**Kick-off: disc type tool magazine for the vertical machining centre**

Our taper 50 vertical machining centres need their own tool store. Customers wait too long for tools, and bought units eat the margin. We want a disc type magazine for 24 tools, with an arm that exchanges its tool with the spindle's. Volume is 300 a year, at a works cost below 9,500 euros.

**Tools.** BT50 holders with standard pull studs, up to 18 kg, 110 mm across and 350 mm long, with the centre of mass up to 100 mm beyond the gauge line. Operators load them in any order, even all on one side.

**Speed.** The longest search takes at most 15 s. The arm's full cycle takes at most 2.8 s at 60 Hz, without the spindle's own clamping time.

**The machine it joins.** An upright face on the column takes six M20 screws in one row, spaced 150, 80, 80, 80 and 150 mm. At the change position the spindle's axis is 604 mm sideways from that face and 580 mm in front of the row. The gauge line is 341 mm below the lowest screw. The arm must meet the spindle within 0.3 mm, with the magazine empty or full.

**Room, without tools.** 1,350 mm wide and 1,450 mm high with the arm up; 1,100 mm deep with the arm at the spindle. Mass is at most 800 kg.

**Supplies.** 3 x 220 V at 60 Hz switched by the machine's contactors, 24 V control, and air at 5 to 7 bar.

**Duty.** It works among coolant mist and chips. No tool may fall if air or power fails, and a fitter must be able to bring a stalled change home by hand.

**Means.** We have machining, grinding, sheet metal, painting and assembly. Our regular suppliers cover foundry work, forging, plastics, rubber, heat treatment, gears, plating, extrusions and standard machine elements.

## Design

Places are from the disc's axis, and depths from the body's front face.

## Deciding the layout

**1. Stand the disc upright and tip one pot down.** A 110 mm tool needs about 130 mm of pitch, so 24 pots need a circle of Ø1000. Neighbouring tools then clear each other by 20 mm. A flat disc with hanging tools would need no tipping. Its depth, though, would be 75 (gripper) + 600 (spindle to pot) + 1000 + 48 (half a pot) = 1,723 mm, against 1,100 allowed. A chain would be narrower, but it adds links, guides, sprockets and a tensioner, and we have the width. So the tools lie level, parallel to the disc's axis, and the bottom pot swings 90° to hang beside the spindle.

**2. Mould the pots.** The yearly need is 7,200, so the cost aim decides for PA6-GF30 injection mouldings over machined aluminium. Steel stays where the pull stud is held: a hardened ring carries four spring-loaded balls that close behind the pull stud. I estimate a hold of about 500 N, against 177 N of tool weight.

## Stepping a lopsided disc

**3. Use a Geneva drive with two rollers.** A servo would need its own drive and a separate lock. A Geneva runs from a plain brake motor on the machine's contactors. Each half turn of the driver moves the disc 15°. At 172°/s a station takes 180/172 = 1.05 s, and 12 stations take 12.6 s. One roller at that speed would take 25 s and miss the target.

At rest both rollers embrace a rounded tooth, which locks the disc while the driver is within 7.5° of its station.

The worst load is twelve tools side by side: 177 N x 0.5 m x 7.66 = 678 N·m. At mid step the driver sees 39.8/265.2 of that, or 102 N·m. Drag and inertia bring that to 141 N·m, and the gearmotor is rated at 170 N·m.

**4. Put hard steel only where the rollers run.** That load puts 678/0.265 = 2.6 kN on a roller. The slots are therefore cut in a 15.88 mm ring of 450 HB wear steel, screwed and dowelled to an A356 disc. An iron disc would weigh 2.7 times as much for the same shape, which the mass limit discourages.

**5. Carry the disc on a track that is part of the body.** Six Ø52 stud rollers run on a Ø396 track. Acetal pads in front and polyethylene strips behind take the tipping load and leave 0.2 mm of end play. A large slewing ring would do all this in one piece, but the cost aim favours standard rollers.

## Tipping a pot with air

**6. Let one fork serve all 24 pots.** Each pot has a ball-shaped roller on its tail. As the disc turns, these rollers pass through the jaws of one sliding block, and the bottom one stops there. An Ø80 x 100 cylinder moves the block. The worst tool needs 177 N x 0.302 m / 0.050 m = 1,070 N. At 5 bar the rod side gives 4,536 mm² x 0.5 = 2,270 N. A piloted check valve holds the pot up if the air fails.

## Five arm moves in 2.8 seconds

**7. Drive every move from one cam shaft.** The arm swings in, drops, makes a half turn, rises and swings back. Separate cylinders would have about 0.56 s a move, including valve switching and position checks, and could get out of step. One turn of a cam shaft at 147°/s takes 360/147 = 2.45 s, and lets the rise begin before the half turn ends.

- A globoidal cam turns a six-roller turret, which is splined to the arm's shaft.
- A plate cam and lever move that shaft 165 mm, which draws taper and stud clear.
- The half turn takes 110/147 = 0.75 s. Its peak acceleration is 2π x π/0.75² = 35 rad/s², so two tools at 300 mm need 3.24 kg·m² x 35 = 113 N·m. With the arm's own inertia I allow 140 N·m.
- Two eccentric sleeves move the cam against the turret until two rollers pinch its rib. They are set from outside the closed box.

**8. Lock the fingers whenever the arm is down.** At the top, a fixed ring presses two safety pins in, so the sprung fingers can pass a holder. As the arm drops, the pins rise behind the fingers and block them.

## Hanging it all from one side

**9. Cast the body as a dish with closed cells.** The tools alone load the column face with 432 kg x 9.81 x 0.604 m = 2.6 kN·m, and their overhang twists the dish as well. The half toward the column and behind the arm's brackets is therefore a closed, cored box in GJL-300. At 300 a year a pattern is justified, and the track, guide ring and posts come in the same casting.

**10. Make the cam box adjustable.** Its brackets have upright slots and its feet level ones, so the arm can be aligned both ways before dowelling. Those dowels aren't in the model yet.

## How the pieces are made

- Sand cast iron, then machined: body, brackets, cam housing with its cover and bearing housings, lever. The disc is sand cast aluminium.
- 31CrMoV9, machined, nitrided and ground: both cams, turret, lift collar.
- Milled C45, nickel plated: arm beam and grippers, with hardened gripping flanks.
- Laser-cut plate and sheet: mounting plates, sensor and connector brackets, signal dogs, rolled wrap.
- Vacuum-formed ABS: the dome over cylinder and terminals.
- Bought: gearmotors, lapped bevel pair, cylinder, valve, bearings, stud rollers, seals, sensors, chain, connectors.

## Order of assembly

1. Build the cam box: cams, pinion, turret, arm shaft, signal unit, lever, cover, motor.
2. Join disc and Geneva ring; add rollers, pads and pots.
3. Wire the index drive and tilt unit on the bench.
4. Put pot seat, disc, index drive and tilt unit on the body.
5. Bolt on the brackets, lead the cables through, then add the cam box.
6. Clamp on the arm, fit dome and wrap, and align with the magazine half loaded.

## The brief, line by line

- 24 BT50 tools of 110 mm: met, with 20 mm between them. 18 kg: not shown for the moulded pots. Their lugs carry 177 N x 0.302 m = 53 N·m for years, so stress and creep are to be worked out. The 350 mm length is to be tried in the machine.
- Any loading order: met by the index drive, 141 N·m against 170, with friction and acceleration. A full disc's give at the bottom pivot is still open, as said below.
- Search 15 s: met, 12.6 s at running speed; starting and braking to be timed.
- Change 2.8 s: to be tested. The moves take 2.45 s at running speed, but the motor also brakes and restarts twice for the spindle's clamping. Its run-up and braking times must be summed against the 0.35 s left.
- Column and spindle positions: met, drawn at 604, 580 and 341 mm, with the screws spaced as asked.
- Width and height: met, 1,200 and 1,298 mm against 1,350 and 1,450.
- Depth: met, 983 mm of 1,100 with the arm sweeping past the spindle.
- Mass 800 kg: estimated at 620 kg with oil, though a sum over the pieces comes nearer 710. To be weighed.
- Arm to spindle 0.3 mm: to be tested. I estimate 0.11 mm either way from load after half-loaded alignment, and spline lash adds 0.15 mm. Only 0.04 mm remains for bush play, bearings and alignment. I must add these up before release, and fit the spline closer if they exceed it.
- Air from 5 bar: met, 2,270 N against 1,070 before friction and the pot's own weight.
- Electrical supplies: met, both motors run on 3 x 220 V at 60 Hz from the machine's contactors, and the control on 24 V.
- Nothing falls: provided for by check valve, detents, finger locks and brakes; to be tested.
- Homing by hand: a hexagon on the cam motor and a dial provide for it. Turning against the brake is to be tried.
- Coolant mist and chips: wrap, dome, seals and wipers; to be tested.
- Cost: not costed. Parts and hours are to be totalled against 9,500 euros.

Still open: a full disc may give about 0.5 mm at the bottom pivot, but the pot has only 0.1 mm of play on its pin and 0.05 mm round it in its seat. The disc's support or the pivot's play must change.

Trade-offs I accept: the wear strips need renewing when end play passes 0.4 mm. Track, guide ring and Geneva slots need monthly grease.

design.py (build123d, millimetres) builds the pieces and their assembly, and ends with product, the parts list, where each made piece names the folder of its shop programs. Its other words: bodies: what moves as one, the first standing still; joins: how the copies of a body hold; joints: a tree, each at 0 in the pose drawn; stops: copies that meet at the end of a range; couples: gears, screws, belts and cables; followers: pushed along until they touch; springs: their two ends; order: each copy with the way it comes from, and how far; show: about six seconds of the product at work; stands: false if it is held, hung or bolted down; mounted: what a wall, door or bench holds; part_of: the larger machine; yearly: how many are made in a year; spec: the ratings, loads, sizes and flows of such a product; drives: what moves each axis; tools: tool points with their payload; harnesses: wires and cables with their ends, holds and runs, cut to length; fills: oil, gas, sand, potting or vacuum in a vessel, not drawn; tolerances: datums, sizes and fits that matter, by piece. Part 1 of 8:

FILE: design.py
"""Disc type tool magazine: 24 pots for BT50 holders, Geneva index, air tilt and a cam-driven exchange arm."""

from functools import cache
from itertools import groupby
from math import asin, atan2, cos, degrees, hypot, pi, radians, sin, sqrt, tan

from build123d import *


UP, DOWN, LEFT, RIGHT, FRONT, BACK = (0, 0, 1), (0, 0, -1), (-1, 0, 0), (1, 0, 0), (0, -1, 0), (0, 1, 0)
ORIGIN, CUT = (0, 0, 0), Mode.SUBTRACT


def polar(r, angle, centre=(0, 0)):
    return centre[0] + r * cos(radians(angle)), centre[1] + r * sin(radians(angle))


def bolt_circle(d, count, start=0, centre=(0, 0)):
    return [polar(d / 2, start + 360 * k / count, centre) for k in range(count)]


def corners(width, height, centre=(0, 0)):
    return [(centre[0] + i * width / 2, centre[1] + j * height / 2) for j in (1, -1) for i in (-1, 1)]


# Standards
PITCH = {3: 0.5, 4: 0.7, 5: 0.8, 6: 1, 8: 1.25, 10: 1.5, 12: 1.75, 16: 2, 20: 2.5}
CLEARANCE = {3: 3.4, 4: 4.5, 5: 5.5, 6: 6.6, 8: 9, 10: 11, 12: 13.5, 16: 17.5}
CAP_HEAD = {3: (5.5, 2.5), 4: (7, 3), 5: (8.5, 4), 6: (10, 5), 8: (13, 6), 10: (16, 8), 12: (18, 10), 16: (24, 14)}  # head, key
SUNK_KEY = {4: 2.5, 5: 3, 6: 4, 8: 5, 10: 6}  # ISO 10642
SAFETY_WASHER, SEALING_RING = {4: (4.3, 7, 0.5), 8: (8.4, 13, 0.8), 12: (13, 18, 1), 20: (21, 30, 1.5)}, (6.2, 9.9, 1)  # bore, outside, thick
M8_SUNK = 9  # DIN 974 counterbore
KEYS = {15: (5, 5, 3, 2.3), 28: (8, 7, 4, 3.3), 30: (8, 7, 4, 3.3), 45: (14, 9, 5.5, 3.8)}  # DIN 6885: width, height, depth in shaft, in hub
BT50_GAUGE, BT50_TAPER, BT50_FLANGE, BT50_GROOVE_ROOT, BT50_GROOVE_AT, BT50_KEY = 69.85, 101.8, 100, 85, 23.2, 25.4
SPINDLE_KEY_PROUD = 12.5  # ISO 297 spindle nose No. 50: its drive keys stand so far beyond the gauge line
BT50_GROOVE_WIDTH, BT50_FLANK = 15, tan(radians(30))  # MAS 403: the 60 degree groove at the flange's rim
BEARING_32008, BEARING_32011, BEARING_6209, BEARING_6202 = (40, 68, 19), (55, 90, 23), (45, 85, 19), (15, 35, 11)
TIGHT, SLIP, COVER_HOLE, SINK = 0.02, 0.03, 7, 0.3  # interference of a pressed seat; play of a close fit; wide clearance for M6; a sunk head under its face
RELIEF, UNDERCUT, RELIEF_DEPTH = 3.15, (2, 0.5), {1.5: 2.3, 2: 3}  # DIN 76 thread relief; DIN 509 width, less in diameter; by pitch, in diameter
BUSH_BORE = {8: 8.03, 16: 16.04, 25: 25.05, 60: 60.07}  # E6 or E7 as sold; pressing in closes them to H8
REAMER_RUN_OUT, SPIGOT_PLAY, ENTRY = 0.6, 0.07, (0.5, 1.5)  # H7/f7 over 100; a bearing seat's mouth: wider by, deep
O_RING, O_RING_GROOVE = 3, (4, 5)  # cord; groove width, and depth in diameter
EDGE_BREAK = 0.3  # on cut edges that a hand meets
DRAFT, STOCK, ROOT_R, MOULD_DRAFT = 1.5, 4, 4, 0.6  # castings: degrees, machining stock, root fillet; mouldings: degrees
SLOPE, MOULD_SLOPE = tan(radians(DRAFT)), tan(radians(MOULD_DRAFT))
THIN_SHEET, SHEET, STRIP, THIN_PLATE, DOG_PLATE, PLATE, THICK_PLATE = 1.52, 3.04, 4.76, 6.35, 9.53, 12.7, 15.88

# Magazine: x and z from the disc's axis, y from the body's flat face
AXIS_HEIGHT = 730
BODY_R, BODY_WALL, RIM_LAND, RIM_DEPTH, WRAP_R = 568, 12, 18, 40, 563
COLUMN_X, EXTENSION_Z, EXTENSION_DEPTH, COLUMN_FLANGE = 604, (-398, 285), 80, 44
COLUMN_BOLTS = [(40, z) for z in (244, 94, 14, -66, -146, -296)]  # y, z
COLUMN_KEYS_Z, COLUMN_KEY_PITCH, COLUMN_KEY_SCREW_Y = (162, -214), 28, 34
COLUMN_KEY_SCREWS = [(COLUMN_KEY_SCREW_Y, z + side * COLUMN_KEY_PITCH / 2) for z in COLUMN_KEYS_Z for side in (1, -1)]  # y, z
KEY_FOOT, KEY_REACH, KEY_LEAF_Y, KEY_HALF = (7, 46), 28, (4, 20), 27
KEY_HOLES, KEY_SCREWS = ([(u, side * COLUMN_KEY_PITCH / 2) for side in (1, -1)] for u in (15, COLUMN_KEY_SCREW_Y))
GUIDE_RING, GUIDE_Y = (534, 548), 99.5  # the pots' heels slide on it
GUIDE_NIPPLE_ANGLES, GUIDE_NIPPLE_Y, NIPPLE_SPOT, GREASE_WAY = (-100, -80), 76, 20, 3  # one for each way that the disc turns
TRACK_RING, TRACK_Y, TRACK_FOOT_Y, TRACK_PLAY = (182, 198), 104, 67, 0.08
GREASE_HOLE, GREASE_STEP_Y, GREASE_OUTLET_Y, LIFTING_EYE_Y, EYE_ROOM = (0, -190), 60, 82, 36, 40
POSTS, POST_SIDE = corners(120, 240), 36
NOTCH_HALF, NOTCH_TOP, NOTCH_FLOOR = 55, -400, 9
HEEL_RAMP = [(-NOTCH_HALF - 14, GUIDE_Y), (-NOTCH_HALF - 2, GUIDE_Y - 2), (NOTCH_HALF + 2, GUIDE_Y - 2), (NOTCH_HALF + 14, GUIDE_Y)]  # x, y
RIB_Y, RIB_ROOT, RIB_ANGLES = 58, 12, (90, 135, 180)
# Toward the column and behind the brackets the dish is a closed box of cored cells, which the tools' overhang doesn't twist
CELL_ANGLES, CELL_FOOT, CELL_ROOF, CORE_DRAFT = (45, 0, -45), NOTCH_TOP + 13, 8, 1  # of its radial walls; where it ends over the bottom pot; thick
ROOF_Y, ROOF_R, ROOF_BLEND = (63, 90), (256, 304), 20  # under the disc's rollers and beyond them; where it rises
CORE_HOLES = {50: [polar(350, angle) for angle in (22.5, -22.5, -62, -118)], 70: [polar(470, angle) for angle in (22.5, -22.5, -62, -118)]}  # by diameter
RECESS_X, RECESS_Z, RECESS_DEPTH = (-390, -104), (-66, 286), 15
POCKET_X, POCKET_Z, POCKET_DEPTH = (-291, -137), (222, 463), 50
FLANGE_ROOM = (-262, -165), (192, 250), 30  # for the index motor's flange: x, z, depth
SPARE_HOLES, DRIVER_HOLE_D = corners(56, 136, (0, 345)), 120
LIP_X, LIP_TOP, LIP_HEIGHT = (102, 113), -455, 60
STRIP_R, STRIP_TOP, STRIP_X = 535, -240, (562, 597)
LEFT_STRIP_SCREWS = [polar(551, a) for a in (-145, -125, -105)]
RIGHT_STRIP_SCREWS = [polar(551, -75), polar(551, -55), (489, -381), (580, -273)]
SEAT_PLATE_X, SEAT_PLATE_Z, SEAT_Z = (-80, 95), (-535, -390), -515
SEAT_PLATE_SCREWS = [(x, z) for x in (-72, 87) for z in (-435, -470, -505)]
SEAT_SCREWS, SEAT_SIZE = [(-42, SEAT_Z), (42, SEAT_Z)], (104, 40, 30)
SUPPLY_HOLE, AIR_HOLE, AIR_INLET = (-24, 76), (24, 76), (13.16, 30, 17, 22, 8)  # over the cam box, with room for the plugs
WRAP_END_Y, WRAP_GAP, WRAP_SCREW_Y, WRAP_NOTCH = 365, 13, 29, (-49, 34)  # gap and notch in degrees
WRAP_SEAT = [(0, EXTENSION_Z[1] + 6), (600, EXTENSION_Z[1] + 6), (600, 600), (-600, 600), (-600, -600), (600, -600), (600, EXTENSION_Z[0] - 6), (0, EXTENSION_Z[0] - 6)]
WRAP_SCREW_ANGLES, HOOP_WIDTH = (-72, -52, 36, 72, 108, 144, 180, 216, 252), 30

# Brackets between body and cam box
PAD_HEIGHT, BASE_Y, RAIL_Y = 6, -24, (-80, -55)
BASE_X, RAIL_X, WEB_X = (-448, 400), (-504, 178), (-385, 156)
UPPER_BASE_Z, UPPER_RAIL_Z, UPPER_SLOT_Z = (-135, -37), (-99, -2), -87
LOWER_BASE_Z, LOWER_RAIL_Z, LOWER_SLOT_Z = (-346, -230), (-426, -289), -283
BRACKET_SLOTS_X, BRACKET_SLOT, BRACKET_NOTCH, BOLT_SEAT_X = (-411, 371), (54, 21), (11, 46, 8), -390  # notch: depth, width, radius
UPPER_PARTING, LOWER_PARTING, LOWER_TOE, BOLT_WAY_D = -87, -292, -266, 36
BRACKET_BOLTS = [(BRACKET_SLOTS_X[0], -86), (BRACKET_SLOTS_X[1], -86), (BRACKET_SLOTS_X[0], -272), (BRACKET_SLOTS_X[1], -280)]
PADS_X, PADS_Z = ((-445, -365), (325, 421)), ((-119, -51), (-348, -244))
FOOT_BOLTS = corners(570, 318, (-165, -202))
PAD_DOWELS, RAIL_DOWELS = [(x + 25, z) for x, z in BRACKET_BOLTS[1::2]], [(x, -414) for x, _ in FOOT_BOLTS[2:]]

# Disc and pots
POTS, POT_CIRCLE_R, PIVOT_R, PIVOT_Y, GAUGE_Z = 24, 500, 435, 125, -637
STATION = 360 / POTS
POT_D, POT_WALL, POT_HEEL, LUG_WIDTH, PIVOT_D, PIVOT_BORE, PIVOT_LENGTH = 96, 4, 25, 50, 12, 12.1, 96
POT_OFFSET, POT_REACH = POT_CIRCLE_R - PIVOT_R, -GAUGE_Z - PIVOT_R  # from the pivot to the pot's axis and to its mouth
POT_RIBS_Z, POT_RIB, POT_KEY_X, POT_KEY_HEIGHT = (28, 54, 80, 108), 3, (36, 46), 12
POT_FILLET, POT_RIB_FILLET, LUG_FILLET, POT_NECK_BLEND = POT_WALL / 2, POT_RIB / 2, 1, 20  # less in the lug, where three walls meet and would sink
POT_CAP_WALL, POT_CAP_SKIRT, POT_CAP_RIB, POT_CAP_RIBS = 3, 14, 2, 6
POT_LENGTH, POT_ROOM_R, LUG_WALL, LUG_RIB_ANGLES = POT_REACH + POT_HEEL - POT_CAP_WALL, POT_D / 2 - POT_WALL - 0.4, 3.5, (-90, -160)
HOOK_WIDTH, HOOK_BARB, HOOK_SLIT, HOOK_CATCH_Z, SHUT_OFF = 10, 0.8, 2, POT_LENGTH - 10, 3  # shut-off: degrees, where steel meets steel
DETENT_RING_Z, DETENT_RING_D, DETENT_BORE, DETENT_Z, DETENT_BALL, DETENT_BALL_R = (122, 144), 87, 23.5, 133, 10, 14.5
DETENT_ANGLES, DETENT_SPRING, DETENT_SPRING_R, DETENT_PLUG_R = (45, 135, 225, 315), (6.2, 9.8), (18.45, 35.5), 47.5
DETENT_HOLE, DETENT_SEAT_R, DETENT_THREAD_R = (9, 10.2, 12, 12.2), DETENT_BALL_R - 2.2, DETENT_SPRING_R[1] - 3  # ball seat, spring bore, plug, hole in the pot
TILT_STROKE, TAIL_BALL, TAIL_NECK, TAIL_PIN_D, TAIL_SOCKET = 100, 36, 28, 12, 34
TAIL_ARM, TAIL_END, TAIL_BOSS_D, TAIL_PIN_PLAY = TILT_STROKE / sqrt(2), 14, 19, 0.05
TAIL_ANCHORS_Z, TAIL_ANCHOR, TAIL_SHIM, TAIL_CIRCLIP_Z = (-56, -49), (10, 3), (12, 18, 1), 9  # anchor grooves: diameter, width; shim DIN 988
CIRCLIP, CIRCLIP_GROOVE, CIRCLIP_ROOM = (1.8, 3.3, 1.7, 1), (11.5, 1.1), 19.5  # DIN 471 12 x 1: back, lugs, their holes, thick; groove: diameter, width
DISC_Y, DISC_WEB, DISC_BORE_R, DISC_LUG = (110, 131), 12, 245, 12
DISC_RIM_R, DISC_LUG_HALF, DISC_STOCK, RING_SEAT_Y = (390, PIVOT_R + 18), 30, 3, DISC_Y[1] - SHEET
DISC_NOTCH, PIN_SEAT = ((-27, 40), (-LUG_WIDTH / 2 - 0.2, LUG_WIDTH / 2 + 0.2), 5), (PIVOT_D + 0.02, PIVOT_LENGTH + 4, 3)
GENEVA_Y, GENEVA_BORE_R, GENEVA_R, GENEVA_LUG, SLOT_PLAY = DISC_Y[0] - THICK_PLATE, 228, 312, (TRACK_RING[1] + 3, 24), 0.1  # lug: inner end, half width
DISC_ROLLER, DISC_LUG_ANGLES = (52, 24, 20, 40), range(0, 360, 60)  # roller diameter and width, stud diameter and length
DISC_ROLLERS, DISC_STUD_HOLE = [polar(TRACK_RING[1] + DISC_ROLLER[0] / 2 + TRACK_PLAY, a) for a in DISC_LUG_ANGLES], 20.5
PAD_R, PAD_SIZE, PAD_SCREWS, WEAR_THICK, WEAR_SINK = 186, (22, 48), bolt_circle(26, 2, 90), 5.9, 1  # the screws' heads lie this far under the face
DISC_PAD_SCREWS = [polar(y, a + 90, polar(PAD_R, a)) for a in DISC_LUG_ANGLES for _, y in PAD_SCREWS]
HOME_ANGLE, HOME_DOG_HEAD, SENSOR_GAP = 60, 5.3, 0.9  # with pot 1 at the bottom, a bolt's head on one lug faces the home sensor
HOME_SENSOR, HOME_DOG, HOME_DOG_Y = polar(PAD_R, HOME_ANGLE), polar(PAD_R, -HOME_ANGLE), DISC_Y[0] + DISC_LUG + SAFETY_WASHER[8][2]
HOME_SENSOR_Y = HOME_DOG_Y + HOME_DOG_HEAD + SENSOR_GAP
RING_PLATE_R = (DISC_BORE_R + DISC_STOCK, 320)
RING_PLATE_SCREWS = bolt_circle(620, 6, 30)
CLAMP_SCREWS = bolt_circle(2 * PIVOT_R / cos(radians(STATION / 2)), POTS, STATION / 2 - 90)

# Index drive
INDEX_DISTANCE, INDEX_ANGLE = 305, 160
INDEX = polar(INDEX_DISTANCE, INDEX_ANGLE)
CRANK_R, INDEX_ROLLER = INDEX_DISTANCE * sin(radians(STATION / 2)), (30, 14, 12, 25)
GENEVA_START, GENEVA_HALF = STATION / 2 - INDEX_ANGLE, (INDEX_ROLLER[0] + SLOT_PLAY) / 2
# At a station a tooth's head is round about the driver's axis: both rollers embrace it, and lock the disc while the driver turns so far each way
INDEX_DWELL, TOOTH_HEAD_R = STATION / 2, CRANK_R - GENEVA_HALF
TOOTH_REACH = TOOTH_HEAD_R * tan(radians(INDEX_DWELL))  # from the head's corner to each end of its arc
TOOTH_HEAD = (INDEX_DISTANCE * (cos(radians(STATION / 2)) - 1) + TOOTH_REACH, GENEVA_HALF)
TOOTH_TIP, TOOTH_TIP_R, SLOT_FLARE = polar(TOOTH_REACH + 1.1, 2 * INDEX_DWELL, TOOTH_HEAD), 4, 45  # it falls away before the leaving roller
GENEVA_FLANK = [(-CRANK_R - 2 - GENEVA_HALF, GENEVA_HALF, 10), (*TOOTH_HEAD, TOOTH_HEAD_R), (*TOOTH_TIP, TOOTH_TIP_R), (*polar(30, SLOT_FLARE, TOOTH_TIP), 0)]
GENEVA_SLOT = [(u, side * v, radius) for side in (1, -1) for u, v, radius in GENEVA_FLANK[::side]]  # corners and their radii
GENEVA_SCREWS, GENEVA_DOWELS = (bolt_circle(560, count, GENEVA_START + side * STATION / 2) for count, side in ((POTS // 2, -1), (2, 1)))  # in the teeth
INDEX_PLATE_X, INDEX_PLATE_HALF = (-68, 165), 114
INDEX_PLATE_SLOTS = [(x, z) for z in (96, -96) for x in (-46, 145)]
INDEX_BOLTS, INDEX_BOSS_Y = [(INDEX[0] + x, INDEX[1] + z) for x, z in INDEX_PLATE_SLOTS], 45
INDEX_DOWELS = [(145, 65), (40, -85)]  # they fix the driver's distance from the disc's axis
INDEX_PLATE_NOTCH = [(22, 70), (22, 90), (56, INDEX_PLATE_HALF)]  # for the motor's neck: half width, z
GEARBOX_Y, WORM_X, WORM_Y, INDEX_SHAFT = (-66, RECESS_DEPTH - PLATE), 73, -40, 30
GEARBOX_SCREWS, GEARBOX_FACE_HOLES, GEARBOX_SPIGOT = bolt_circle(130, 4, 45), bolt_circle(102, 4, 45), 72
DRIVER_Y, DRIVER_D, DRIVER_SET_SCREW_Y, DRIVER_KEY_Y, DRIVER_ROLLERS = (52, 81, 93), 104, 60, (54, 90), bolt_circle(2 * CRANK_R, 2, 90)
INDEX_HUB_D, INDEX_DOG_SEAT, INDEX_DOG_KEY_Y, INDEX_DOG_BARS = 56, 15, (-91, -75), [((-92, -78), 46), ((-110, -92), 24)]  # bars: y, width
INDEX_DOG_LAND, INDEX_DOG_BEVEL = 6, 25  # the narrow bar's ends fall away by so many degrees, so that its sensor signals in the dwell only
INDEX_DOG_Y, INDEX_DOG_R, INDEX_SENSORS_Y, INDEX_SHELF_Z = (-110, -73), 57, (-85, -106), 77
INDEX_BRACKET_LINE = [(GEARBOX_Y[0] - SHEET / 2, 24), *[(y, INDEX_SHELF_Z + SHEET / 2) for y in (GEARBOX_Y[0] - SHEET / 2, INDEX_SENSORS_Y[1] - 12)]]  # y, z
INDEX_BRACKET_HALF, INDEX_BRACKET_BITE, SENSOR_HOLE, LONG_SENSOR, SHORT_SENSOR = 45, 82, 12.5, 66, 45  # sensor M12
INDEX_SHELF_HALF, INDEX_BRACKET_SHOULDER = 26, 72
INDEX_BRACKET_CORNER = 10  # cut off beside the motor's neck
INDEX_BRACKET_EAR, INDEX_CLIP_POST = ((0, 45), (INDEX_BRACKET_LINE[-1][0], -102)), (37, -111)  # x, y: the shelf carries the first clip of the sensors' leads

# Tilt unit
CYLINDER_PLATE_Y = DISC_Y[1] + 6
PLATE_FACE_Y, CYLINDER_PLATE_HALF = CYLINDER_PLATE_Y + THICK_PLATE, (80, 315)
CYLINDER_Y, CYLINDER_Z, CYLINDER_LENGTH, CYLINDER_SIDE, CYLINDER_PORTS_Z = 203, -265, 128 + TILT_STROKE, 93, (18, 203)
CYLINDER_BORE, CYLINDER_SCREWS, CYLINDER_TAP, CYLINDER_NOSE = 80, corners(72, 72), (10, 18), 33  # ISO 15552
PISTON_ROD_D, ROD_SHOULDER_Z, ROD_THREAD_LENGTH = 25, -46 - TILT_STROKE, 40  # ISO 15552, bore 80; with the rod out
CYLINDER_BRACKET_HEIGHT, CYLINDER_BRACKET_BACK, CYLINDER_SCREW_SUNK, GUIDE_BUSH_LENGTH = 50, 50, 10.5, 30
GUIDE_BUSH_TOP = CYLINDER_Z - CYLINDER_BRACKET_HEIGHT + GUIDE_BUSH_LENGTH
CYLINDER_BRACKET_SCREWS = [(x, -300) for x in (-58, 58)]  # their heads lie outside the wear strip
GUIDE_RODS, TILT_BLOCK_TOP, REED_SWITCHES_Z = [(-64, 0), (64, 0)], -330, (60, 60 + TILT_STROKE)
FORK_Y, FORK_HALF, FORK_EAR = (PIVOT_Y + TILT_STROKE / 2 - 3, PIVOT_Y + 91, PIVOT_Y + 111), (40, 77), (32, 22)  # tip, throat, back; jaws, ears; thick, high
GUIDE_ROD_D, GUIDE_ROD_LENGTH, GUIDE_BUSH_D, CYLINDER_SPIGOT = 15.94, GUIDE_BUSH_TOP - TILT_BLOCK_TOP + TILT_STROKE + 12, 20, 45
GUIDE_ROD_PILOT, FORK_TRACK_R, SENSOR_EAR = (12, 8), PIVOT_R - TILT_STROKE / 2, 20  # pilot: diameter, length; ear: round the home sensor
FORK_NIPPLE, FORK_GREASE_WAY = (FORK_HALF[0], sum(FORK_Y[1:]) / 2, -FORK_TRACK_R), 5
WEAR_STRIP_R, WEAR_STRIP_THICK, WEAR_STRIP_SCREWS = (252, 292), 5.9, [(-50, 267), (50, 267)]  # faced to leave the disc 0.2 of end play
STRIP_SCREWS_ON_PLATE = [(x, s * z) for s in (1, -1) for x, z in WEAR_STRIP_SCREWS]
DOME_RODS, DOME_Y, DOME_R, DOME_WALL = corners(136, 320), (245, 300), 390, 3
VALVE_Z, VALVE_AXIS, VALVE_ELBOW, THROTTLE_MOUTH, PILOT_MOUTH = 8, 11, -28, (30, 0, 14), (-24, 0, 28)
VALVE_INLET, VALVE_OUTLET, VALVE_PILOT = (24, VALVE_AXIS, 46), (38, VALVE_AXIS, VALVE_ELBOW), (-9, 33, VALVE_ELBOW)  # the fittings' mouths
VALVE_SCREWS, SENSOR_SLOT, REED_LENGTH = [(-22, VALVE_Z - 10), (22, VALVE_Z + 10)], 5, 28
COILS, COIL_PLUG, COIL_PLUG_TAIL = [(-63, 21, 0), (63, 21, 0)], (21, 28, 28), (0, 18, 26)  # pot down, pot up; industrial form B

# Wiring: cables, and what holds them
MOTOR_CABLE, SUPPLY_CABLE, CAM_BOX_CABLE = ("8G1 grey oil-proof cable", 9.4), ("12x0.34 grey oil-proof cable", 8), ("5x0.25 black PUR cable", 5)  # kind, diameter
INDEX_LEAD, SENSOR_LEAD, REED_LEAD, COIL_LEAD = ("3x0.25 yellow PUR cable", 4.3), ("3x0.14 yellow PUR cable", 3.5), ("2x0.14 grey PUR cable", 3), ("2x0.5 black PUR cable", 5)
AIR_TUBE, PILOT_TUBE, EARTH_WIRE = ("blue PU hose 8x5", 8), ("blue PU hose 4x2.5", 4), "4 mm2 green-yellow"
GLANDS, GLAND_THREAD, GLAND_PLAY, GLAND_NUTS = {12: (15, 20), 16: (19, 25)}, 8, 0.3, {12: (17, 5), 16: (22, 5)}  # by thread: across flats, high
CLIP_WALL, CLIP_WIDTH, CLIP_REACH, CLIP_POST = 1.2, 10, 6, (8, 60, 8)  # reach: from the screw to the bore; post: across flats, high, stud
CLIP_BORES = {"Reed clip": 3, "Cable clip": 5, "Plug clip": 5, "Lead clip": 7, "Tube clip": 8, "Supply clip": 8, "Loom clip": 10}
BRACKET_WEB, BRACKET_CLIPS_X, BRACKET_CLIP_Y = 24, (-340, -200, -60), -38
BRACKET_CLIPS, RAIL_CLIP, RAIL_CLIP_SPOT = [(x, BRACKET_CLIP_Y, UPPER_RAIL_Z[0] + BRACKET_WEB) for x in BRACKET_CLIPS_X], (-468, -82), (30, 2)
INDEX_PLATE_CLIPS = [(123, 70), (111, -50), (145, 25), (145, -35)]  # two for the sensors' leads, the first on a post; two for the motor's cable
SLOT_CLIPS_Z, REED_CLIP_POSTS, TUBE_CLIPS, SUPPLY_CLIP, BODY_CLIP_POST = (100, 160), [(-38, 37), (38, 37)], [(72, 64), (64, -80)], (-58, 26), (-466, -170)
EARTH_SPOT, EARTH_WASHER, RING_TERMINAL = (28, 1.5), (6.4, 11, 0.7), 0.8  # the spot faces stay bare
BODY_EARTHS, HOST_EARTH, BOX_EARTH = [(48, -14), (78, -14)], (582, 266), (60, 126)  # x, z; x, z behind the column flange; x, y on the cam box
# Motors: their terminal rooms from the gland's inner end, y toward the lid, and their M23 couplers
CAM_MOTOR_GLAND, INDEX_MOTOR_GLAND = (0, 105, 22), (WORM_X + 92, -39, 141)  # from each motor's own origin
MOTOR_ROOM_Y, MOTOR_LID, CAM_MOTOR_ROOM, INDEX_MOTOR_ROOM = (-14, 11), 4, (74, 69), (64, 130)  # floor and seam; thick; wide and high
MOTOR_STRIP, MOTOR_STRIP_PITCH, MOTOR_EARTH = (0, -2, 54), 7, (-24, -7, 24)
MOTOR_POLES = {"U": "1", "V": "4", "W": "3", "BRAKE1": "A", "BRAKE2": "B", "THERMO1": "C", "THERMO2": "D"}  # in the strip's order, with the coupler's pins; its pin 2 is earth
M23_MOUTH, M23_POWER_PINS, M23_SIGNAL_PINS = (23, 20, 22, 12), {2: bolt_circle(11, 4, 45), 1: bolt_circle(14, 4)}, {1: bolt_circle(13, 9) + bolt_circle(5, 3)}  # thread, bore, long, deep
COUPLER_X, COUPLERS_Y, COUPLER_Z, COUPLER_FLANGE, COUPLER_SCREWS, COUPLER_TAIL, SUPPLY_TAIL = 24, (-82, -28), 32, (32, 3), corners(25, 25), 48, 34  # cam motor, index motor
COUPLER_BRACKET_LINE, COUPLER_BRACKET_HALF = [(-24, -SHEET / 2), *[(COUPLER_X + SHEET / 2, y) for y in (-SHEET / 2, COUPLERS_Y[0] - 20)]], 20
COUPLER_BRACKET_SCREWS, COUPLER_HOLE, COUPLER_EARTH = [(x, COUPLER_Z) for x in (-14, 10)], 23.5, (sum(COUPLERS_Y) / 2, COUPLER_Z)
COUPLERS = [(y, COUPLER_Z) for y in COUPLERS_Y]
COUPLER_BRACKET_TAPS = {3: [(y + u, z + v) for y, z in COUPLERS for u, v in COUPLER_SCREWS], 6: [COUPLER_EARTH]}
# Terminal box, 24 V only, and the way to it
TERMINAL_Z, TERMINAL_BOX, TERMINAL_WALL, TERMINAL_FLOOR = 252, (160, 86, 160), 3, 4
TERMINAL_SCREWS, RAIL_SCREWS, LID_SCREWS = corners(96, 90, (0, TERMINAL_Z)), [(-55, 0), (55, 0)], corners(146, 146)
CYLINDER_PLATE_TAPS = {4: [*VALVE_SCREWS, *REED_CLIP_POSTS, *TUBE_CLIPS, (SUPPLY_CLIP[0], TERMINAL_Z + SUPPLY_CLIP[1])],
                       5: TERMINAL_SCREWS + [(x, TERMINAL_Z + z) for x, z in RAIL_SCREWS], 6: STRIP_SCREWS_ON_PLATE, 8: DOME_RODS}
BLOCKS = ["0V", "+24V", "LOWER", "POT_DOWN", "COUNT", "POSITION", "POT_UP", "ARM_HOME", "STOP", "UNCLAMP", "RAISE", "DISC_HOME"]  # from the left, and pins 1 to 12 of the supply connector
TERMINAL_PITCH, END_STOP, SUPPLY_TIERS, SIGNAL_TIER = 6.2, (9.5, 36, 44), {"0V": (26, 36), "+24V": (40, 25)}, (54, 14)  # a tier's top, and half its length
CLAMP_INSET, GLAND_COLUMNS, GLAND_ROWS = 7, (-39, -13, 13, 39), (32, 60)
SUPPLY_GLAND, SIDE_GLAND, REED_GLANDS = (GLAND_COLUMNS[0], GLAND_ROWS[0]), (TERMINAL_BOX[0] / 2, 46, -56), [(x, GLAND_ROWS[1]) for x in GLAND_COLUMNS[1:3]]
TERMINAL_GLANDS = [*[(x, GLAND_ROWS[0]) for x in GLAND_COLUMNS[1:]], *[(x, GLAND_ROWS[1]) for x in GLAND_COLUMNS[::3]]]  # count, position, cam box; both coils
PLATE_GROMMETS, PLATE_GROMMET_D = [(x, 88) for x in GLAND_COLUMNS], 12  # supply, count, position, cam box
BODY_GLANDS = [(x - 52, -12) for x in GLAND_COLUMNS[1:]]  # count, position, cam box

# Cam box: x and y from the arm's axis, z from the disc's
ARM_R, STROKE, SWING = 300, 165, 60
ARM_Y = PIVOT_Y - POT_OFFSET - ARM_R
BOX_X, BOX_TOP, BOX_BOTTOM = (-415, 85), 2, -503
BOX_OUTLINE = [(BOX_X[1], BOX_TOP), (BOX_X[0], BOX_TOP), (BOX_X[0], -406), (-281, -406), (-83, BOX_BOTTOM), (BOX_X[1], BOX_BOTTOM)]
BOX_FRONT, BOX_BACK, BOX_FLOOR_Y, BOX_WALL, BOX_FLANGE, BOX_CHAMFER, COVER_THICK = -72, 142, -59, 14, 22, 46, 16
FEET_X, FEET_Z, FEET_Y = ((-482, BOX_X[0]), (BOX_X[1], 153)), ((-90, BOX_TOP), (-406, -315)), (118, RAIL_Y[0] - ARM_Y)
FOOT_SLOT, BOX_PARTING, BOX_DRAFT = (56, 18), FEET_Y[0] - 3, 1
TOWER_X, TOWER_TOP, TOWER_BACK = (-278, -86), 82, 126
BOSS_D, BOSS_BOTTOM, BOSS_BORE, BOSS_HOLE_Z, NOSE_D, RELEASE_RING_THICK = 164, -566, 110, -547, 144, 6
COVER_SCREWS = [*[(x, -9) for x in (74, -45, -165, -285, -404)], *[(-404, z) for z in (-138, -266, -395)],
                (-278, -395), (-180, -443), (-80, -492), *[(74, z) for z in (-492, -371, -250, -130)]]
COVER_DOWELS = [(15, -9), (-340, -395)]
NOSE_SCREWS, NOSE_SCREW_SUNK, RELEASE_RING_SCREWS = bolt_circle(126, 6), 29, bolt_circle(98, 3, 30)
TURRET_BORE, TURRET_FLANGE_TOP, TURRET_BEARINGS_Z, TURRET_SEAT_Z, TURRET_SEAL_Z = 116, 22, (-100, -1), -30, -12
TURRET_CAP, TURRET_CAP_ROOM, TURRET_NIPPLE_Z = [(NOSE_D, 16), (117, 25), (97, 75)], (84, 69), 40  # diameter, height
TURRET_GREASE_Z, TURRET_GREASE_WAY, NIPPLE_SUNK = -21, 6, 13  # from the box's right side to the room between the turret's bearings
TURRET_SCREWS, TURRET_CAP_SCREWS = bolt_circle(150, 4, 45), bolt_circle(130, 4, 22.5)
FILLER, DRAIN, SIGHT_GLASS = (-340, 80), (40, 98), (90, -205)  # x, y; x, y; y, z: the oil stands at the cam's axis
LIFTING_EYES, GASKET, NOSE_SEAL_Z, TOWER_BORE, PINION_WAY = [(-345, 20), (45, 98)], 0.5, 30, 160, 81
PLUG_SEAT, GLASS_SEAT = (26, 4, 20), (42, 10, 26)  # spot face, its depth, thread with a pitch of 1.5
COVER_WALL, COVER_BOSS_D, COVER_BOSS_Y, COVER_SCREW_SUNK, COVER_GATE = 10, 100, 36, 8.5, (BOX_X[1] - 3, (-230, -160))
PRELOAD_HOLLOW = (40, 29)  # diameter, depth
PRELOAD_THREAD, PRELOAD_Z, PRELOAD_PINS = (75, 2), (5, 14, 43), bolt_circle(50, 2)  # z of the seal, the thread's start and the end

# Cams, gears and lever
CAM, GROOVE_PLAY, FLANK_CHANGE = (-180, -205), 0.08, 15  # a turret roller changes flanks within so many degrees of the cam's middle
CAM_SLEEVE, CAM_SLEEVE_FLOOR, CAM_SLEEVE_THROW = (84, 20), 3, 0.2  # diameter, length; thick; its bore lies this far off centre
CAM_SLEEVE_AT, CAM_SLEEVE_MARK = (CAM[0], CAM[1] - CAM_SLEEVE_THROW), (24, 5)  # an oil hole marks the throw: from the axis, diameter
SETTING_ROD, SETTING_PLAY, CAM_SHAFT_BORE, SETTING_ROD_ROOM = 14, 0.1, 18, 3  # across flats; in the sleeves; its way through the shaft; depth for its tip
SETTING_THREAD, SETTING_NUT, SETTING_FLATS = (12, 1.5), (19, 11), (8, 7)  # nut: across flats, high; flats: across, long
SHIM, CAM_SHIM_BORE, SUPPORT_RING = 0.5, 60, (50, 2.5)  # shims are chosen by gauging, before the cams go in; DIN 988: outside, thick
CAM_POSE = 60  # degrees past home: both holders gripped
TURN_MOVES, LIFT_MOVES = [(10, 55, SWING), (125, 235, 180), (305, 350, -SWING)], [(65, 140, STROKE), (220, 295, -STROKE)]  # from, to, by
GLOBOID_R, GLOBOID_HALF, GLOBOID_THROAT, CAM_SEAT, CAM_SHOULDER_Y = 150, 45, 42, 45, -36
CAM_BEARINGS_Y, CAM_KEY_Y, WHEEL_Y, PLATE_CAM_Y, PLATE_CAM_R = (-60, 128), (-22, 103), (58, 84), (84, 108), 178
CAM_SLEEVE_Y, CAM_THREAD_END = CAM_BEARINGS_Y[0] - SHIM - CAM_SLEEVE_FLOOR, CAM_BEARINGS_Y[1] - SUPPORT_RING[1]
GLOBOID_HOLLOW, WHEEL_HUB, WHEEL_HOLES, WHEEL_HOLE_D = (45, 95, 12), (80, 4), bolt_circle(190, 6), 60  # radii and floor; diameter and root fillet
PLATE_CAM_HOLES = [polar(r, angle) for r, angle in ((100, 0), (150, 75), (150, 190), (100, 285))]
TURRET_FLAT, TURRET_ROLLER, TURRET_ROLLER_ANGLES, TURRET_STUD_SEAT = 41, (22, 14, 12 + TIGHT, 16), range(30, 390, 60), [(24, 1), (12, 17.5)]
GROOVE_SPAN = (TURRET_FLAT - 2, TURRET_FLAT + TURRET_ROLLER[1] + 5)  # from the turret's axis; ball mill and grinding wheel run out beyond the rollers' ends
TURRET_SET_SCREWS, TURRET_SET_SCREW = [polar(32, angle) for angle in TURRET_ROLLER_ANGLES], (6, 12)  # each locks a roller's stud
SPLINE, TURRET_SPLINE_Z, SPLINE_NECK = (8, 36, 42, 7), (-18, 80), (35, 20)  # ISO 14: splines, minor, major, width; the cutter runs out in the neck
SPLINE_LASH, SPLINE_ROOM = 0.02, 0.5  # it centres on its ground flanks, with 0.15 each way at the grippers; both diameters run clear
BEVEL_MODULE, PINION_TEETH, WHEEL_TEETH, BEVEL_FACE, WHEEL_WEB = 4, 18, 90, 28, 10.5
PINION_BORE, PINION_HUB_D, PINION_WASHER, PINION_WASHER_Z, PINION_KEY_Z = 28, 54, (36, 4), -48, (-45, -13)  # washer: diameter, thick
PINION_SOCKET, KEYWAY_RUN_OUT = (14, 70), (21, 10)  # z of its floor and mouth; the cross hole in which its keyway ends: z, diameter
MOTOR, MOTOR_SHAFT, MOTOR_SPIGOT, MOTOR_PLATE_SIDE = (CAM[0], 33), 28, 110, 172
MOTOR_SCREWS, MOTOR_PLATE_SCREWS, RETAINER_SCREWS = bolt_circle(130, 4, 45), corners(144, 144), bolt_circle(104, 4)
MOTOR_PLATE_DOWELS, PINION_BEARING_Z = [(77, 52), (-77, -52)], -11
TOWER_FLOOR, PINION_STEP_Z = PINION_BEARING_Z + BEARING_6209[2], PINION_BEARING_Z + UNDERCUT[0]
LEVER_PIVOT, LEVER_LONG, LEVER_SHORT, LEVER_CRANK, LEVER_END_PLAY = (-340, -340), 352, 172, 14, 0.5
LEVER_Y, LEVER_HUB_Y, LEVER_NOSE_Y, LEVER_SHAFT_Y, LEVER_ROLLER = (110, 130), (40, 138), 52, (10, 151), (32, 14, 12, 25)
LEVER_SHAFT_D, LEVER_BUSH, LEVER_HUB_D, LEVER_BOSS_D, LEVER_GATE, LEVER_FOLLOWER = 25, (30, 25), 50, 36, (-23, 116), polar(LEVER_SHORT, LEVER_CRANK)
STUD_SEAT = (LEVER_ROLLER[2], 13)  # H7, for a roller stud's plain shank; the thread lies behind it
LEVER_TOOLING_HOLES = [(50, 6), (110, -3), (110, 31), (215, -3), (215, 32), (300, 5)]
COLLAR_Z, COLLAR_HALF, COLLAR_D, COLLAR_SEAT = -295, 28, (70, 100), 45
LEVER_POSE = degrees(asin((COLLAR_Z - LEVER_PIVOT[1]) / LEVER_LONG))
SHAFT_D, SHAFT_Z, SHAFT_BUSH_Z, SHAFT_BUSH, SHAFT_SEAL, SHAFT_WIPER = 60, (-AXIS_HEIGHT, 85), -592, (70, 100), (80, 10), 7

# Signal unit
SIGNAL_X, SIGNAL_Y, SIGNAL_Z = (-505, -408), (-35, 85), (-265, -65)
DOG_SHAFT, IDLER_SCREW, CHAIN_Y, CHAIN_PITCH, SPROCKET_TEETH, IDLER_TEETH = (-455, -165), (-372, -189), 52, 6.35, 36, 21
IDLER_BORE, IDLER_HUB, IDLER_THROW, ECCENTRIC_COLLAR, ECCENTRIC_HOLE = 25, (-8, 5), 6, (32, 8.5), 8.4  # hub: from the chain's plane; collar: diameter, top
ECCENTRIC_STEM, ECCENTRIC_HEAD = (19, 68), (16, 10)  # diameter, top; across flats, high: it stands behind the plate cam, where a spanner reaches it
IDLER_SET, IDLER_POST = -40, (IDLER_SCREW[0] + 4, IDLER_SCREW[1])  # the eccentric's angle for a new chain of 126 links; turned up to 90 it takes up 1% of wear
IDLER = polar(IDLER_THROW, IDLER_SET, IDLER_SCREW)
CHAIN_WHEELS = [(CAM, SPROCKET_TEETH, 1), (DOG_SHAFT, SPROCKET_TEETH, 1), (IDLER, IDLER_TEETH, -1)]  # the idler lifts the slack run from outside
SIGNAL_FACE_Y, SIGNAL_ROOM_Y, SIGNAL_ROOM_HALF, DOG_R, SENSOR_SHELF = 22, (40, 64), 52, 22, 38
SIGNAL_SCREWS, SIGNAL_SCREW_SUNK, SIGNAL_HALF, SIGNAL_ROOM_X = corners(42, 122, (53, DOG_SHAFT[1])), 38, 70, -41  # y, z
CHAIN_WINDOW = ((CHAIN_Y - 10, CHAIN_Y + 10), (DOG_SHAFT[1] - SIGNAL_ROOM_HALF, DOG_SHAFT[1] + SIGNAL_ROOM_HALF), 8)
BOX_POSTS = [(LEVER_PIVOT, LEVER_HUB_D, LEVER_HUB_Y[0] - 0.1), (IDLER_POST, 36, CHAIN_Y + IDLER_HUB[0])]  # place, diameter, face
DOG_SHAFT_D, DOG_HUB_R, DOG_KEY_Y, SPROCKET_THICK = 18, 17, (CHAIN_Y - 8, CHAIN_Y + 8), 2.8
HOLDER_SCREWS, SIGNAL_COVER_SCREWS = [(-27, 0), (27, 0)], [(0, -28), (0, 28)]
DOG_BEARINGS_Y = (SIGNAL_ROOM_Y[0] - BEARING_6202[2], SIGNAL_ROOM_Y[1])
HOLDER_LINE = [(y, side * (SENSOR_SHELF + SHEET / 2)) for side in (1, -1) for y in (-30, SIGNAL_FACE_Y - SHEET / 2)[::side]]  # y, z
HOLDER_HALF, HOLDER_BORE = 36, 24
STOP_ANGLES, DOG_LOBE = (-CAM_POSE, 0, CAM_POSE), 8  # cam angles; half a lobe is the motor's run-on
UNCLAMPED = (TURN_MOVES[0][1] + 2.5, LIFT_MOVES[1][1] + 2.5)  # the signal comes and goes inside the dwells, before the cam stops there
SWITCH_LEAD = 9  # degrees: an M12 sensor switches with a dog's edge 3.5 short of its axis
DOGS = [(3, 90, 0), (-8, -90, sum(UNCLAMPED) / 2), (-19, 90, SWITCH_LEAD)]  # y, side of its sensor, cam angle at its middle: home, unclamp, stop
DIAL_Y, DIAL_R, DIAL_SCREWS, DIAL_PIN = -26, 32.5, bolt_circle(11, 2), (2, 8)
DIAL_TICKS, TICK = {**dict.fromkeys(range(0, 360, 15), 4), **{angle % 360: 10 if angle else 20 for angle in STOP_ANGLES}}, (0.4, 0.3)  # cam angle: length; width, depth
DIAL_PIN_AT, SIGNAL_STRIP_Y, SIGNAL_STRIP_PITCH, SIGNAL_STRIP = (0, DIAL_Y, -SENSOR_SHELF - SHEET), 43, 5, (18, 17, 12)  # strip: deep, high, to its clamps
SIGNAL_STRIP_SCREWS, SIGNAL_CLIPS = [(x, SIGNAL_STRIP_Y) for x in (-29, 29)], [(-33, 49), (-33, -49)]
SIGNAL_POLES = [net for signal in ("ARM_HOME", "STOP", "UNCLAMP") for net in ("+24V", signal, "0V")]  # from the left; like poles are bridged
SIGNAL_PLUG, SIGNAL_PLUG_HEIGHT, SIGNAL_COVER_NOTCH = (0, SIGNAL_Y[1] - 0.3, -85), 18, (-13, -74)  # the cover slides off past the plug; notch: x, z
PLUG_BRACKET_X, PLUG_BRACKET_BEND = (-36, 39), (SIGNAL_PLUG[1] - THIN_SHEET / 2, -SIGNAL_HALF - THIN_SHEET / 2)
PLUG_BRACKET_LINE = [(PLUG_BRACKET_BEND[0], -97.5), PLUG_BRACKET_BEND, (SIGNAL_STRIP_Y - SIGNAL_STRIP[0] / 2, PLUG_BRACKET_BEND[1])]  # y, z

# Arm: z from its top face
ARM_TOP, BEAM_HALF, BEAM_THICK = GAUGE_Z - 3, (68, 238), 40
GRIPPER_OUTER, GRIPPER_FLAT, GRIPPER_TANG, TANG_THICK = 75, 46, 150, 20
GRIPPER_SCREWS, GRIPPER_PINS = corners(36, 52, (34, 106)), [(16, 106), (52, 106)]  # from the tool's axis
GRIPPER_KEY_X, GRIPPER_KEY_Z, GRIPPER_KEY_SCREW, GRIPPER_KEY_LEAD = (36, 70), (-19, -11), (60, 0), (12, 2)  # lead: long, deep

GRIPPER_KEY_SEAT, GRIPPER_ROOT = ((20, GRIPPER_KEY_X[1] + 0.1), (-BT50_KEY / 2, BT50_KEY / 2), 5), ARM_R - BEAM_HALF[1] - 0.2
KEY_RELIEF = ((GRIPPER_KEY_SEAT[0][0], GRIPPER_OUTER), (-20, 20))  # the spindle's drive key comes in along the arm's circle
KEY_RELIEF_Z = GAUGE_Z - SPINDLE_KEY_PROUD - 1.5 - ARM_TOP
GRIPPER_R, GRIPPER_WRAP = (BT50_FLANGE / 2 + 0.2, BT50_GROOVE_ROOT / 2 + 0.5), 80  # wall, ridge; degrees each way, beyond which the horns open as lead-ins
GRIPPER_RIDGE = (GAUGE_Z - BT50_GROOVE_AT - ARM_TOP, BT50_GROOVE_WIDTH / 2 - (GRIPPER_R[0] - GRIPPER_R[1]) * BT50_FLANK)  # its middle, half its land
SAFETY_PIN = polar(70, 240)
FINGER_Z, FINGER_D, FINGER_TAIL, FINGER_SPRING_Y = GRIPPER_RIDGE[0], 24, 81.5, (100, 165)
FINGER_TRAVEL, FINGER_HOME = 12.5, 0.5  # a holder pushes it back 10.8 in passing, and so far when home
FINGER_R, FINGER_LAND = (2.5, 10), BT50_GROOVE_WIDTH / 2 - (BT50_FLANGE / 2 - GRIPPER_R[1]) * BT50_FLANK  # of its crest: wall, ridge; half its land
FINGER_RAMP, FINGER_HOLD = 35, 33  # degrees: the slope of its lead-in, and how far past the holder's middle it bears
FINGER_CREST = polar(GRIPPER_R[1] + FINGER_R[1], 90 + FINGER_HOLD)  # from the tool's axis
FINGER_NOSE = (FINGER_CREST[0] - SAFETY_PIN[0], 0, ARM_R - FINGER_CREST[1] + FINGER_HOME)  # the crest's middle on the finger
FINGER_HEAD_D, FINGER_HEAD_Y = 30, BEAM_HALF[1] + FINGER_TRAVEL + 0.5  # wide enough that a holder meets the ramp and not its edge
LIMIT_Y, LIMIT_SCREWS, LIMIT_SIZE, LIMIT_PEG = -200, [(-21, 0), (21, 0)], (60, 18, 6), 10
LIMIT_AT, FINGER_BORE_END, FINGER_FLAT = (SAFETY_PIN[0], LIMIT_Y), FINGER_SPRING_Y[0] + 0.6, 8  # the spring centres in the drill's cone
BEAM_WINDOW, GRIPPER_SEAT, FINGER_TAIL_D, LOCK_STEM = ((4, 52), (-136, -72), 12), ((-0.2, 100), (-ARM_R, GRIPPER_TANG + 0.2 - ARM_R), 8), 14, 8
FINGER_NOTCH = (-LIMIT_Y - LIMIT_PEG / 2 + 0.05, -LIMIT_Y + LIMIT_PEG / 2 - 0.05 + FINGER_TRAVEL)
LOCK_D, LOCK_Z, LOCK_TRAVEL, LOCK_SPRING_Z = 40, (-49, -29), 12, (-76, -35)
SPRING_COVER_D, SPRING_COVER_HEIGHT, SPRING_COVER_SCREWS, SPRING_COVER_VENT_Z = 59, 40, bolt_circle(49, 3, 90), -26
LOCK_SPRING_BORE, LOCK_VENT, LOCK_BUSH, LOCK_WIPER = 18, (14, 0), (12, 8), (14, 4)  # bush and wiper: outside, length
OILER, OILER_AT = (6, 7), (SAFETY_PIN[0], -228)  # DIN 3410 F
SPRING_COVER_SUNK, GRIPPER_PIN_SEAT = 8, (8, 13)
CLAMP_DRAW = 4  # left between the cap and the beam with the taper rings tight
CLAMP_CAP_D, CLAMP_CAP_Z, TAPER_RING, TAPER_RING_Z = 132, (-58, -BEAM_THICK - CLAMP_DRAW), (60, 68, 12), -6
WEDGED = 0.05  # how far the taper rings spread shaft and hub when the cap is drawn tight
CLAMP_CAP_SCREWS = [polar(49, a) for a in (0, -30, -60, 180, 150, 120)]

# Blind threads: size, depth, and the pitch if it is fine
BRACKET_TAP, INDEX_TAP, RIM_STRIP_TAP, SEAT_PLATE_TAP, POST_TAP, WRAP_TAP = (16, 28), (10, 18), (5, 10), (6, 12), (12, 23), (6, 13)
COLUMN_TAP, COLUMN_KEY_TAP, BODY_EYE_TAP, CLIP_TAP, NIPPLE_TAP = (20, 28), (6, 12), (16, 30), (4, 9), (10, 7, 1)
POT_SEAT_TAP, RING_PLATE_TAP, CYLINDER_BRACKET_TAP, PISTON_ROD_TAP, DOME_TAP = (6, 16), (5, 11), (10, 22), (20, 24, 1.5), (6, 14)
BOX_TAP, COVER_TAP, RETAINER_TAP, BOSS_TAP, BOX_EYE_TAP, TURRET_CAP_TAP, RELEASE_RING_TAP = (8, 17), (8, 15), (6, 13), (6, 9), (12, 22), (6, 13), (5, 12)
IDLER_TAP, SIGNAL_TAP, SIGNAL_STRIP_TAP, DIAL_TAP, PINION_TAP = (8, 18), (5, 11), (4, 10), (3, 8), (6, 15)
EARTH_TAP, MOTOR_ROOM_TAP, COIL_TAP = (6, 14), (4, 10), (3, 9)
CLAMP_CAP_TAP, GRIPPER_TAP, LIMIT_TAP, SPRING_COVER_TAP, GRIPPER_KEY_TAP = (8, 17), (8, 12), (5, 12), (4, 10), (6, 11)


# ---- Features that the pieces share

def facing(at, way):
    """A place whose z axis points this way."""
    return Plane(at, x_dir=RIGHT if abs(way[0]) < 1e-6 else BACK if abs(way[1]) < 1e-6 else UP, z_dir=way).location


def facings(points, way):
    """Places at these points; way is one for all, or a list with one for each."""
    return Locations(*map(facing, points, way if isinstance(way, list) else [way] * len(points)))


def on_x(x, points):
    return [(x, y, z) for y, z in points]


def on_y(y, points, centre=(0, 0)):
    return [(centre[0] + x, y, centre[1] + z) for x, z in points]


def on_z(z, points, centre=(0, 0)):
    return [(centre[0] + x, centre[1] + y, z) for x, y in points]


def elevation(y):
    """A sketch plane in x and z; it extrudes toward the front."""
    return Plane.XZ.offset(-y)


def panel(u, v, radius=0, mode=Mode.ADD):
    with Locations((sum(u) / 2, sum(v) / 2)):
        if radius:
            RectangleRounded(u[1] - u[0], v[1] - v[0], radius, mode=mode)
        else:
            Rectangle(u[1] - u[0], v[1] - v[0], mode=mode)


def outline(*points, mode=Mode.ADD):
    turning = sum(a[0] * b[1] - b[0] * a[1] for a, b in zip(points, points[1:] + points[:1]))
    Polygon(*(points if turning > 0 else points[::-1]), align=None, mode=mode)


def annulus(inner, outer):
    Circle(outer)
    Circle(inner, mode=CUT)


def block(x, y, z, mode=Mode.ADD):
    with Locations((sum(x) / 2, sum(y) / 2, sum(z) / 2)):
        Box(x[1] - x[0], y[1] - y[0], z[1] - z[0], mode=mode)


def bosses(points, way, d, length, mode=Mode.ADD):
    with facings(points, way):
        Cylinder(d / 2, length, align=(Align.CENTER, Align.CENTER, Align.MIN), mode=mode)


def holes(points, way, d, depth):
    bosses(points, way, d, depth, CUT)


def turned(profile, points=(ORIGIN,), way=UP, mode=Mode.ADD):
    """Revolves (radius, height) corners, with an edge radius as third number, about an axis at each point."""
    with BuildPart(mode=Mode.PRIVATE) as round_body:
        with BuildSketch(Plane.XZ) as section:
            outline(*[p[:2] for p in profile])
            for r, z, radius in (p for p in profile if len(p) == 3):
                fillet(section.vertices().sort_by_distance((r, z, 0))[0], radius)
        revolve(axis=Axis.Z)
    with facings(points, way):
        add(round_body.part, mode=mode)


def steps(start, *lengths, bore=0, lead=0, edge=0):
    """The profile of a stepped round: (diameter, end) after (diameter, end), with a lead-in at both ends and a chamfer on each shoulder's edge."""
    profile = []
    for d, end in lengths:
        profile += [(d / 2, profile[-1][1] if profile else start), (d / 2, end)]
    (r0, z0), (r1, z1) = profile[0], profile[-1]
    for k in range(len(profile) - 3, 0, -2):
        (before, z), (after, _) = profile[k:k + 2]
        if edge and after - before >= 2 * edge:
            profile[k + 1:k + 2] = [(after - edge, z), (after, z + edge)]
        elif edge and before - after >= 2 * edge:
            profile[k:k + 1] = [(before, z - edge), (before - edge, z)]
    if lead:
        profile = [(r0 - lead, z0), (r0, z0 + lead), *profile[1:-1], (r1, z1 - lead), (r1 - lead, z1)]
    return [(bore / 2, z0), *profile, (bore / 2, z1)]


def lead_in(points, way, d, size=1):
    """The chamfer at a bore's mouth."""
    turned([(0, 0), (d / 2 + size, 0), (d / 2, size), (0, size)], points, way, CUT)


def entry_step(points, way, d):
    """A short wider step that starts a bearing square in its seat."""
    holes(points, way, d + ENTRY[0], ENTRY[1])


def centre_holes(ends):
    turned([(0, 0), (sqrt(3), 0), (0, 3)], [(0, 0, z) for z in ends], [UP, DOWN], CUT)


def relief(d, pitch, z):
    """A thread's run-out groove, from z upward."""
    turned(steps(z, (d + 1, z + RELIEF), bore=d - RELIEF_DEPTH[pitch]), mode=CUT)


def undercut(d, z):
    """The groove at a ground seat's shoulder, from z upward."""
    turned(steps(z, (d + 1, z + UNDERCUT[0]), bore=round(d) - UNDERCUT[1]), mode=CUT)


def o_ring_groove(d, z):
    width, depth = O_RING_GROOVE
    turned(steps(z - width / 2, (d + 1, z + width / 2), bore=d - depth), mode=CUT)


def tapped(points, way, d, depth, pitch=None):
    pitch = pitch or PITCH[d]
    turned(steps(0, (d, depth), (round(d - pitch, 1), depth + 2.5 * pitch)), points, way, CUT)


def counterbored(points, way, d, depth, sunk):
    turned(steps(0, (CAP_HEAD[d][0] + 1, sunk), (CLEARANCE[d], depth)), points, way, CUT)


def countersunk(points, way, d, depth, sunk=0):
    head, hole = 1.12 * d + sunk, CLEARANCE[d] / 2
    turned([(0, 0), (head, 0), (hole, head - hole), (hole, depth), (0, depth)], points, way, CUT)


def hexagon(across_flats, z, mode=Mode.ADD):
    with BuildSketch(Plane.XY.offset(z[0]), mode=Mode.PRIVATE) as section:
        RegularPolygon(across_flats / 2, 6, major_radius=False)
    extrude(section.sketch, z[1] - z[0], mode=mode)


def keyed_bore(d, z, lead=1):
    width, _, _, depth = KEYS[d]
    holes([(0, 0, z[0])], UP, d, z[1] - z[0])
    if lead:
        lead_in([(0, 0, end) for end in z], [UP, DOWN], d, lead)
    block((0, d / 2 + depth), (-width / 2, width / 2), z, CUT)


def key_form(d, z, mode=Mode.ADD):
    """A round-ended key on the +x side of a shaft along z, or its seat."""
    width, height, depth, _ = KEYS[d]
    with BuildSketch(Plane.YZ.offset(d / 2 - depth), mode=Mode.PRIVATE) as plan:
        with Locations((0, sum(z) / 2)):
            SlotOverall(z[1] - z[0], width, rotation=90)
    extrude(plan.sketch, height, mode=mode)


def drafted(sketch, height, angle=DRAFT, mode=Mode.ADD):
    """Extrudes a sketch with its sides leaning in."""
    for face in sketch.faces():
        way = face.normal_at() * (1 if height > 0 else -1)
        with BuildPart(mode=Mode.PRIVATE) as form:
            extrude(face, abs(height), dir=way)
            draft(form.faces().filter_by(lambda side: abs(side.normal_at().dot(way)) < 0.01), Plane(face.center(), z_dir=way), angle)
        add(form.part, mode=mode)
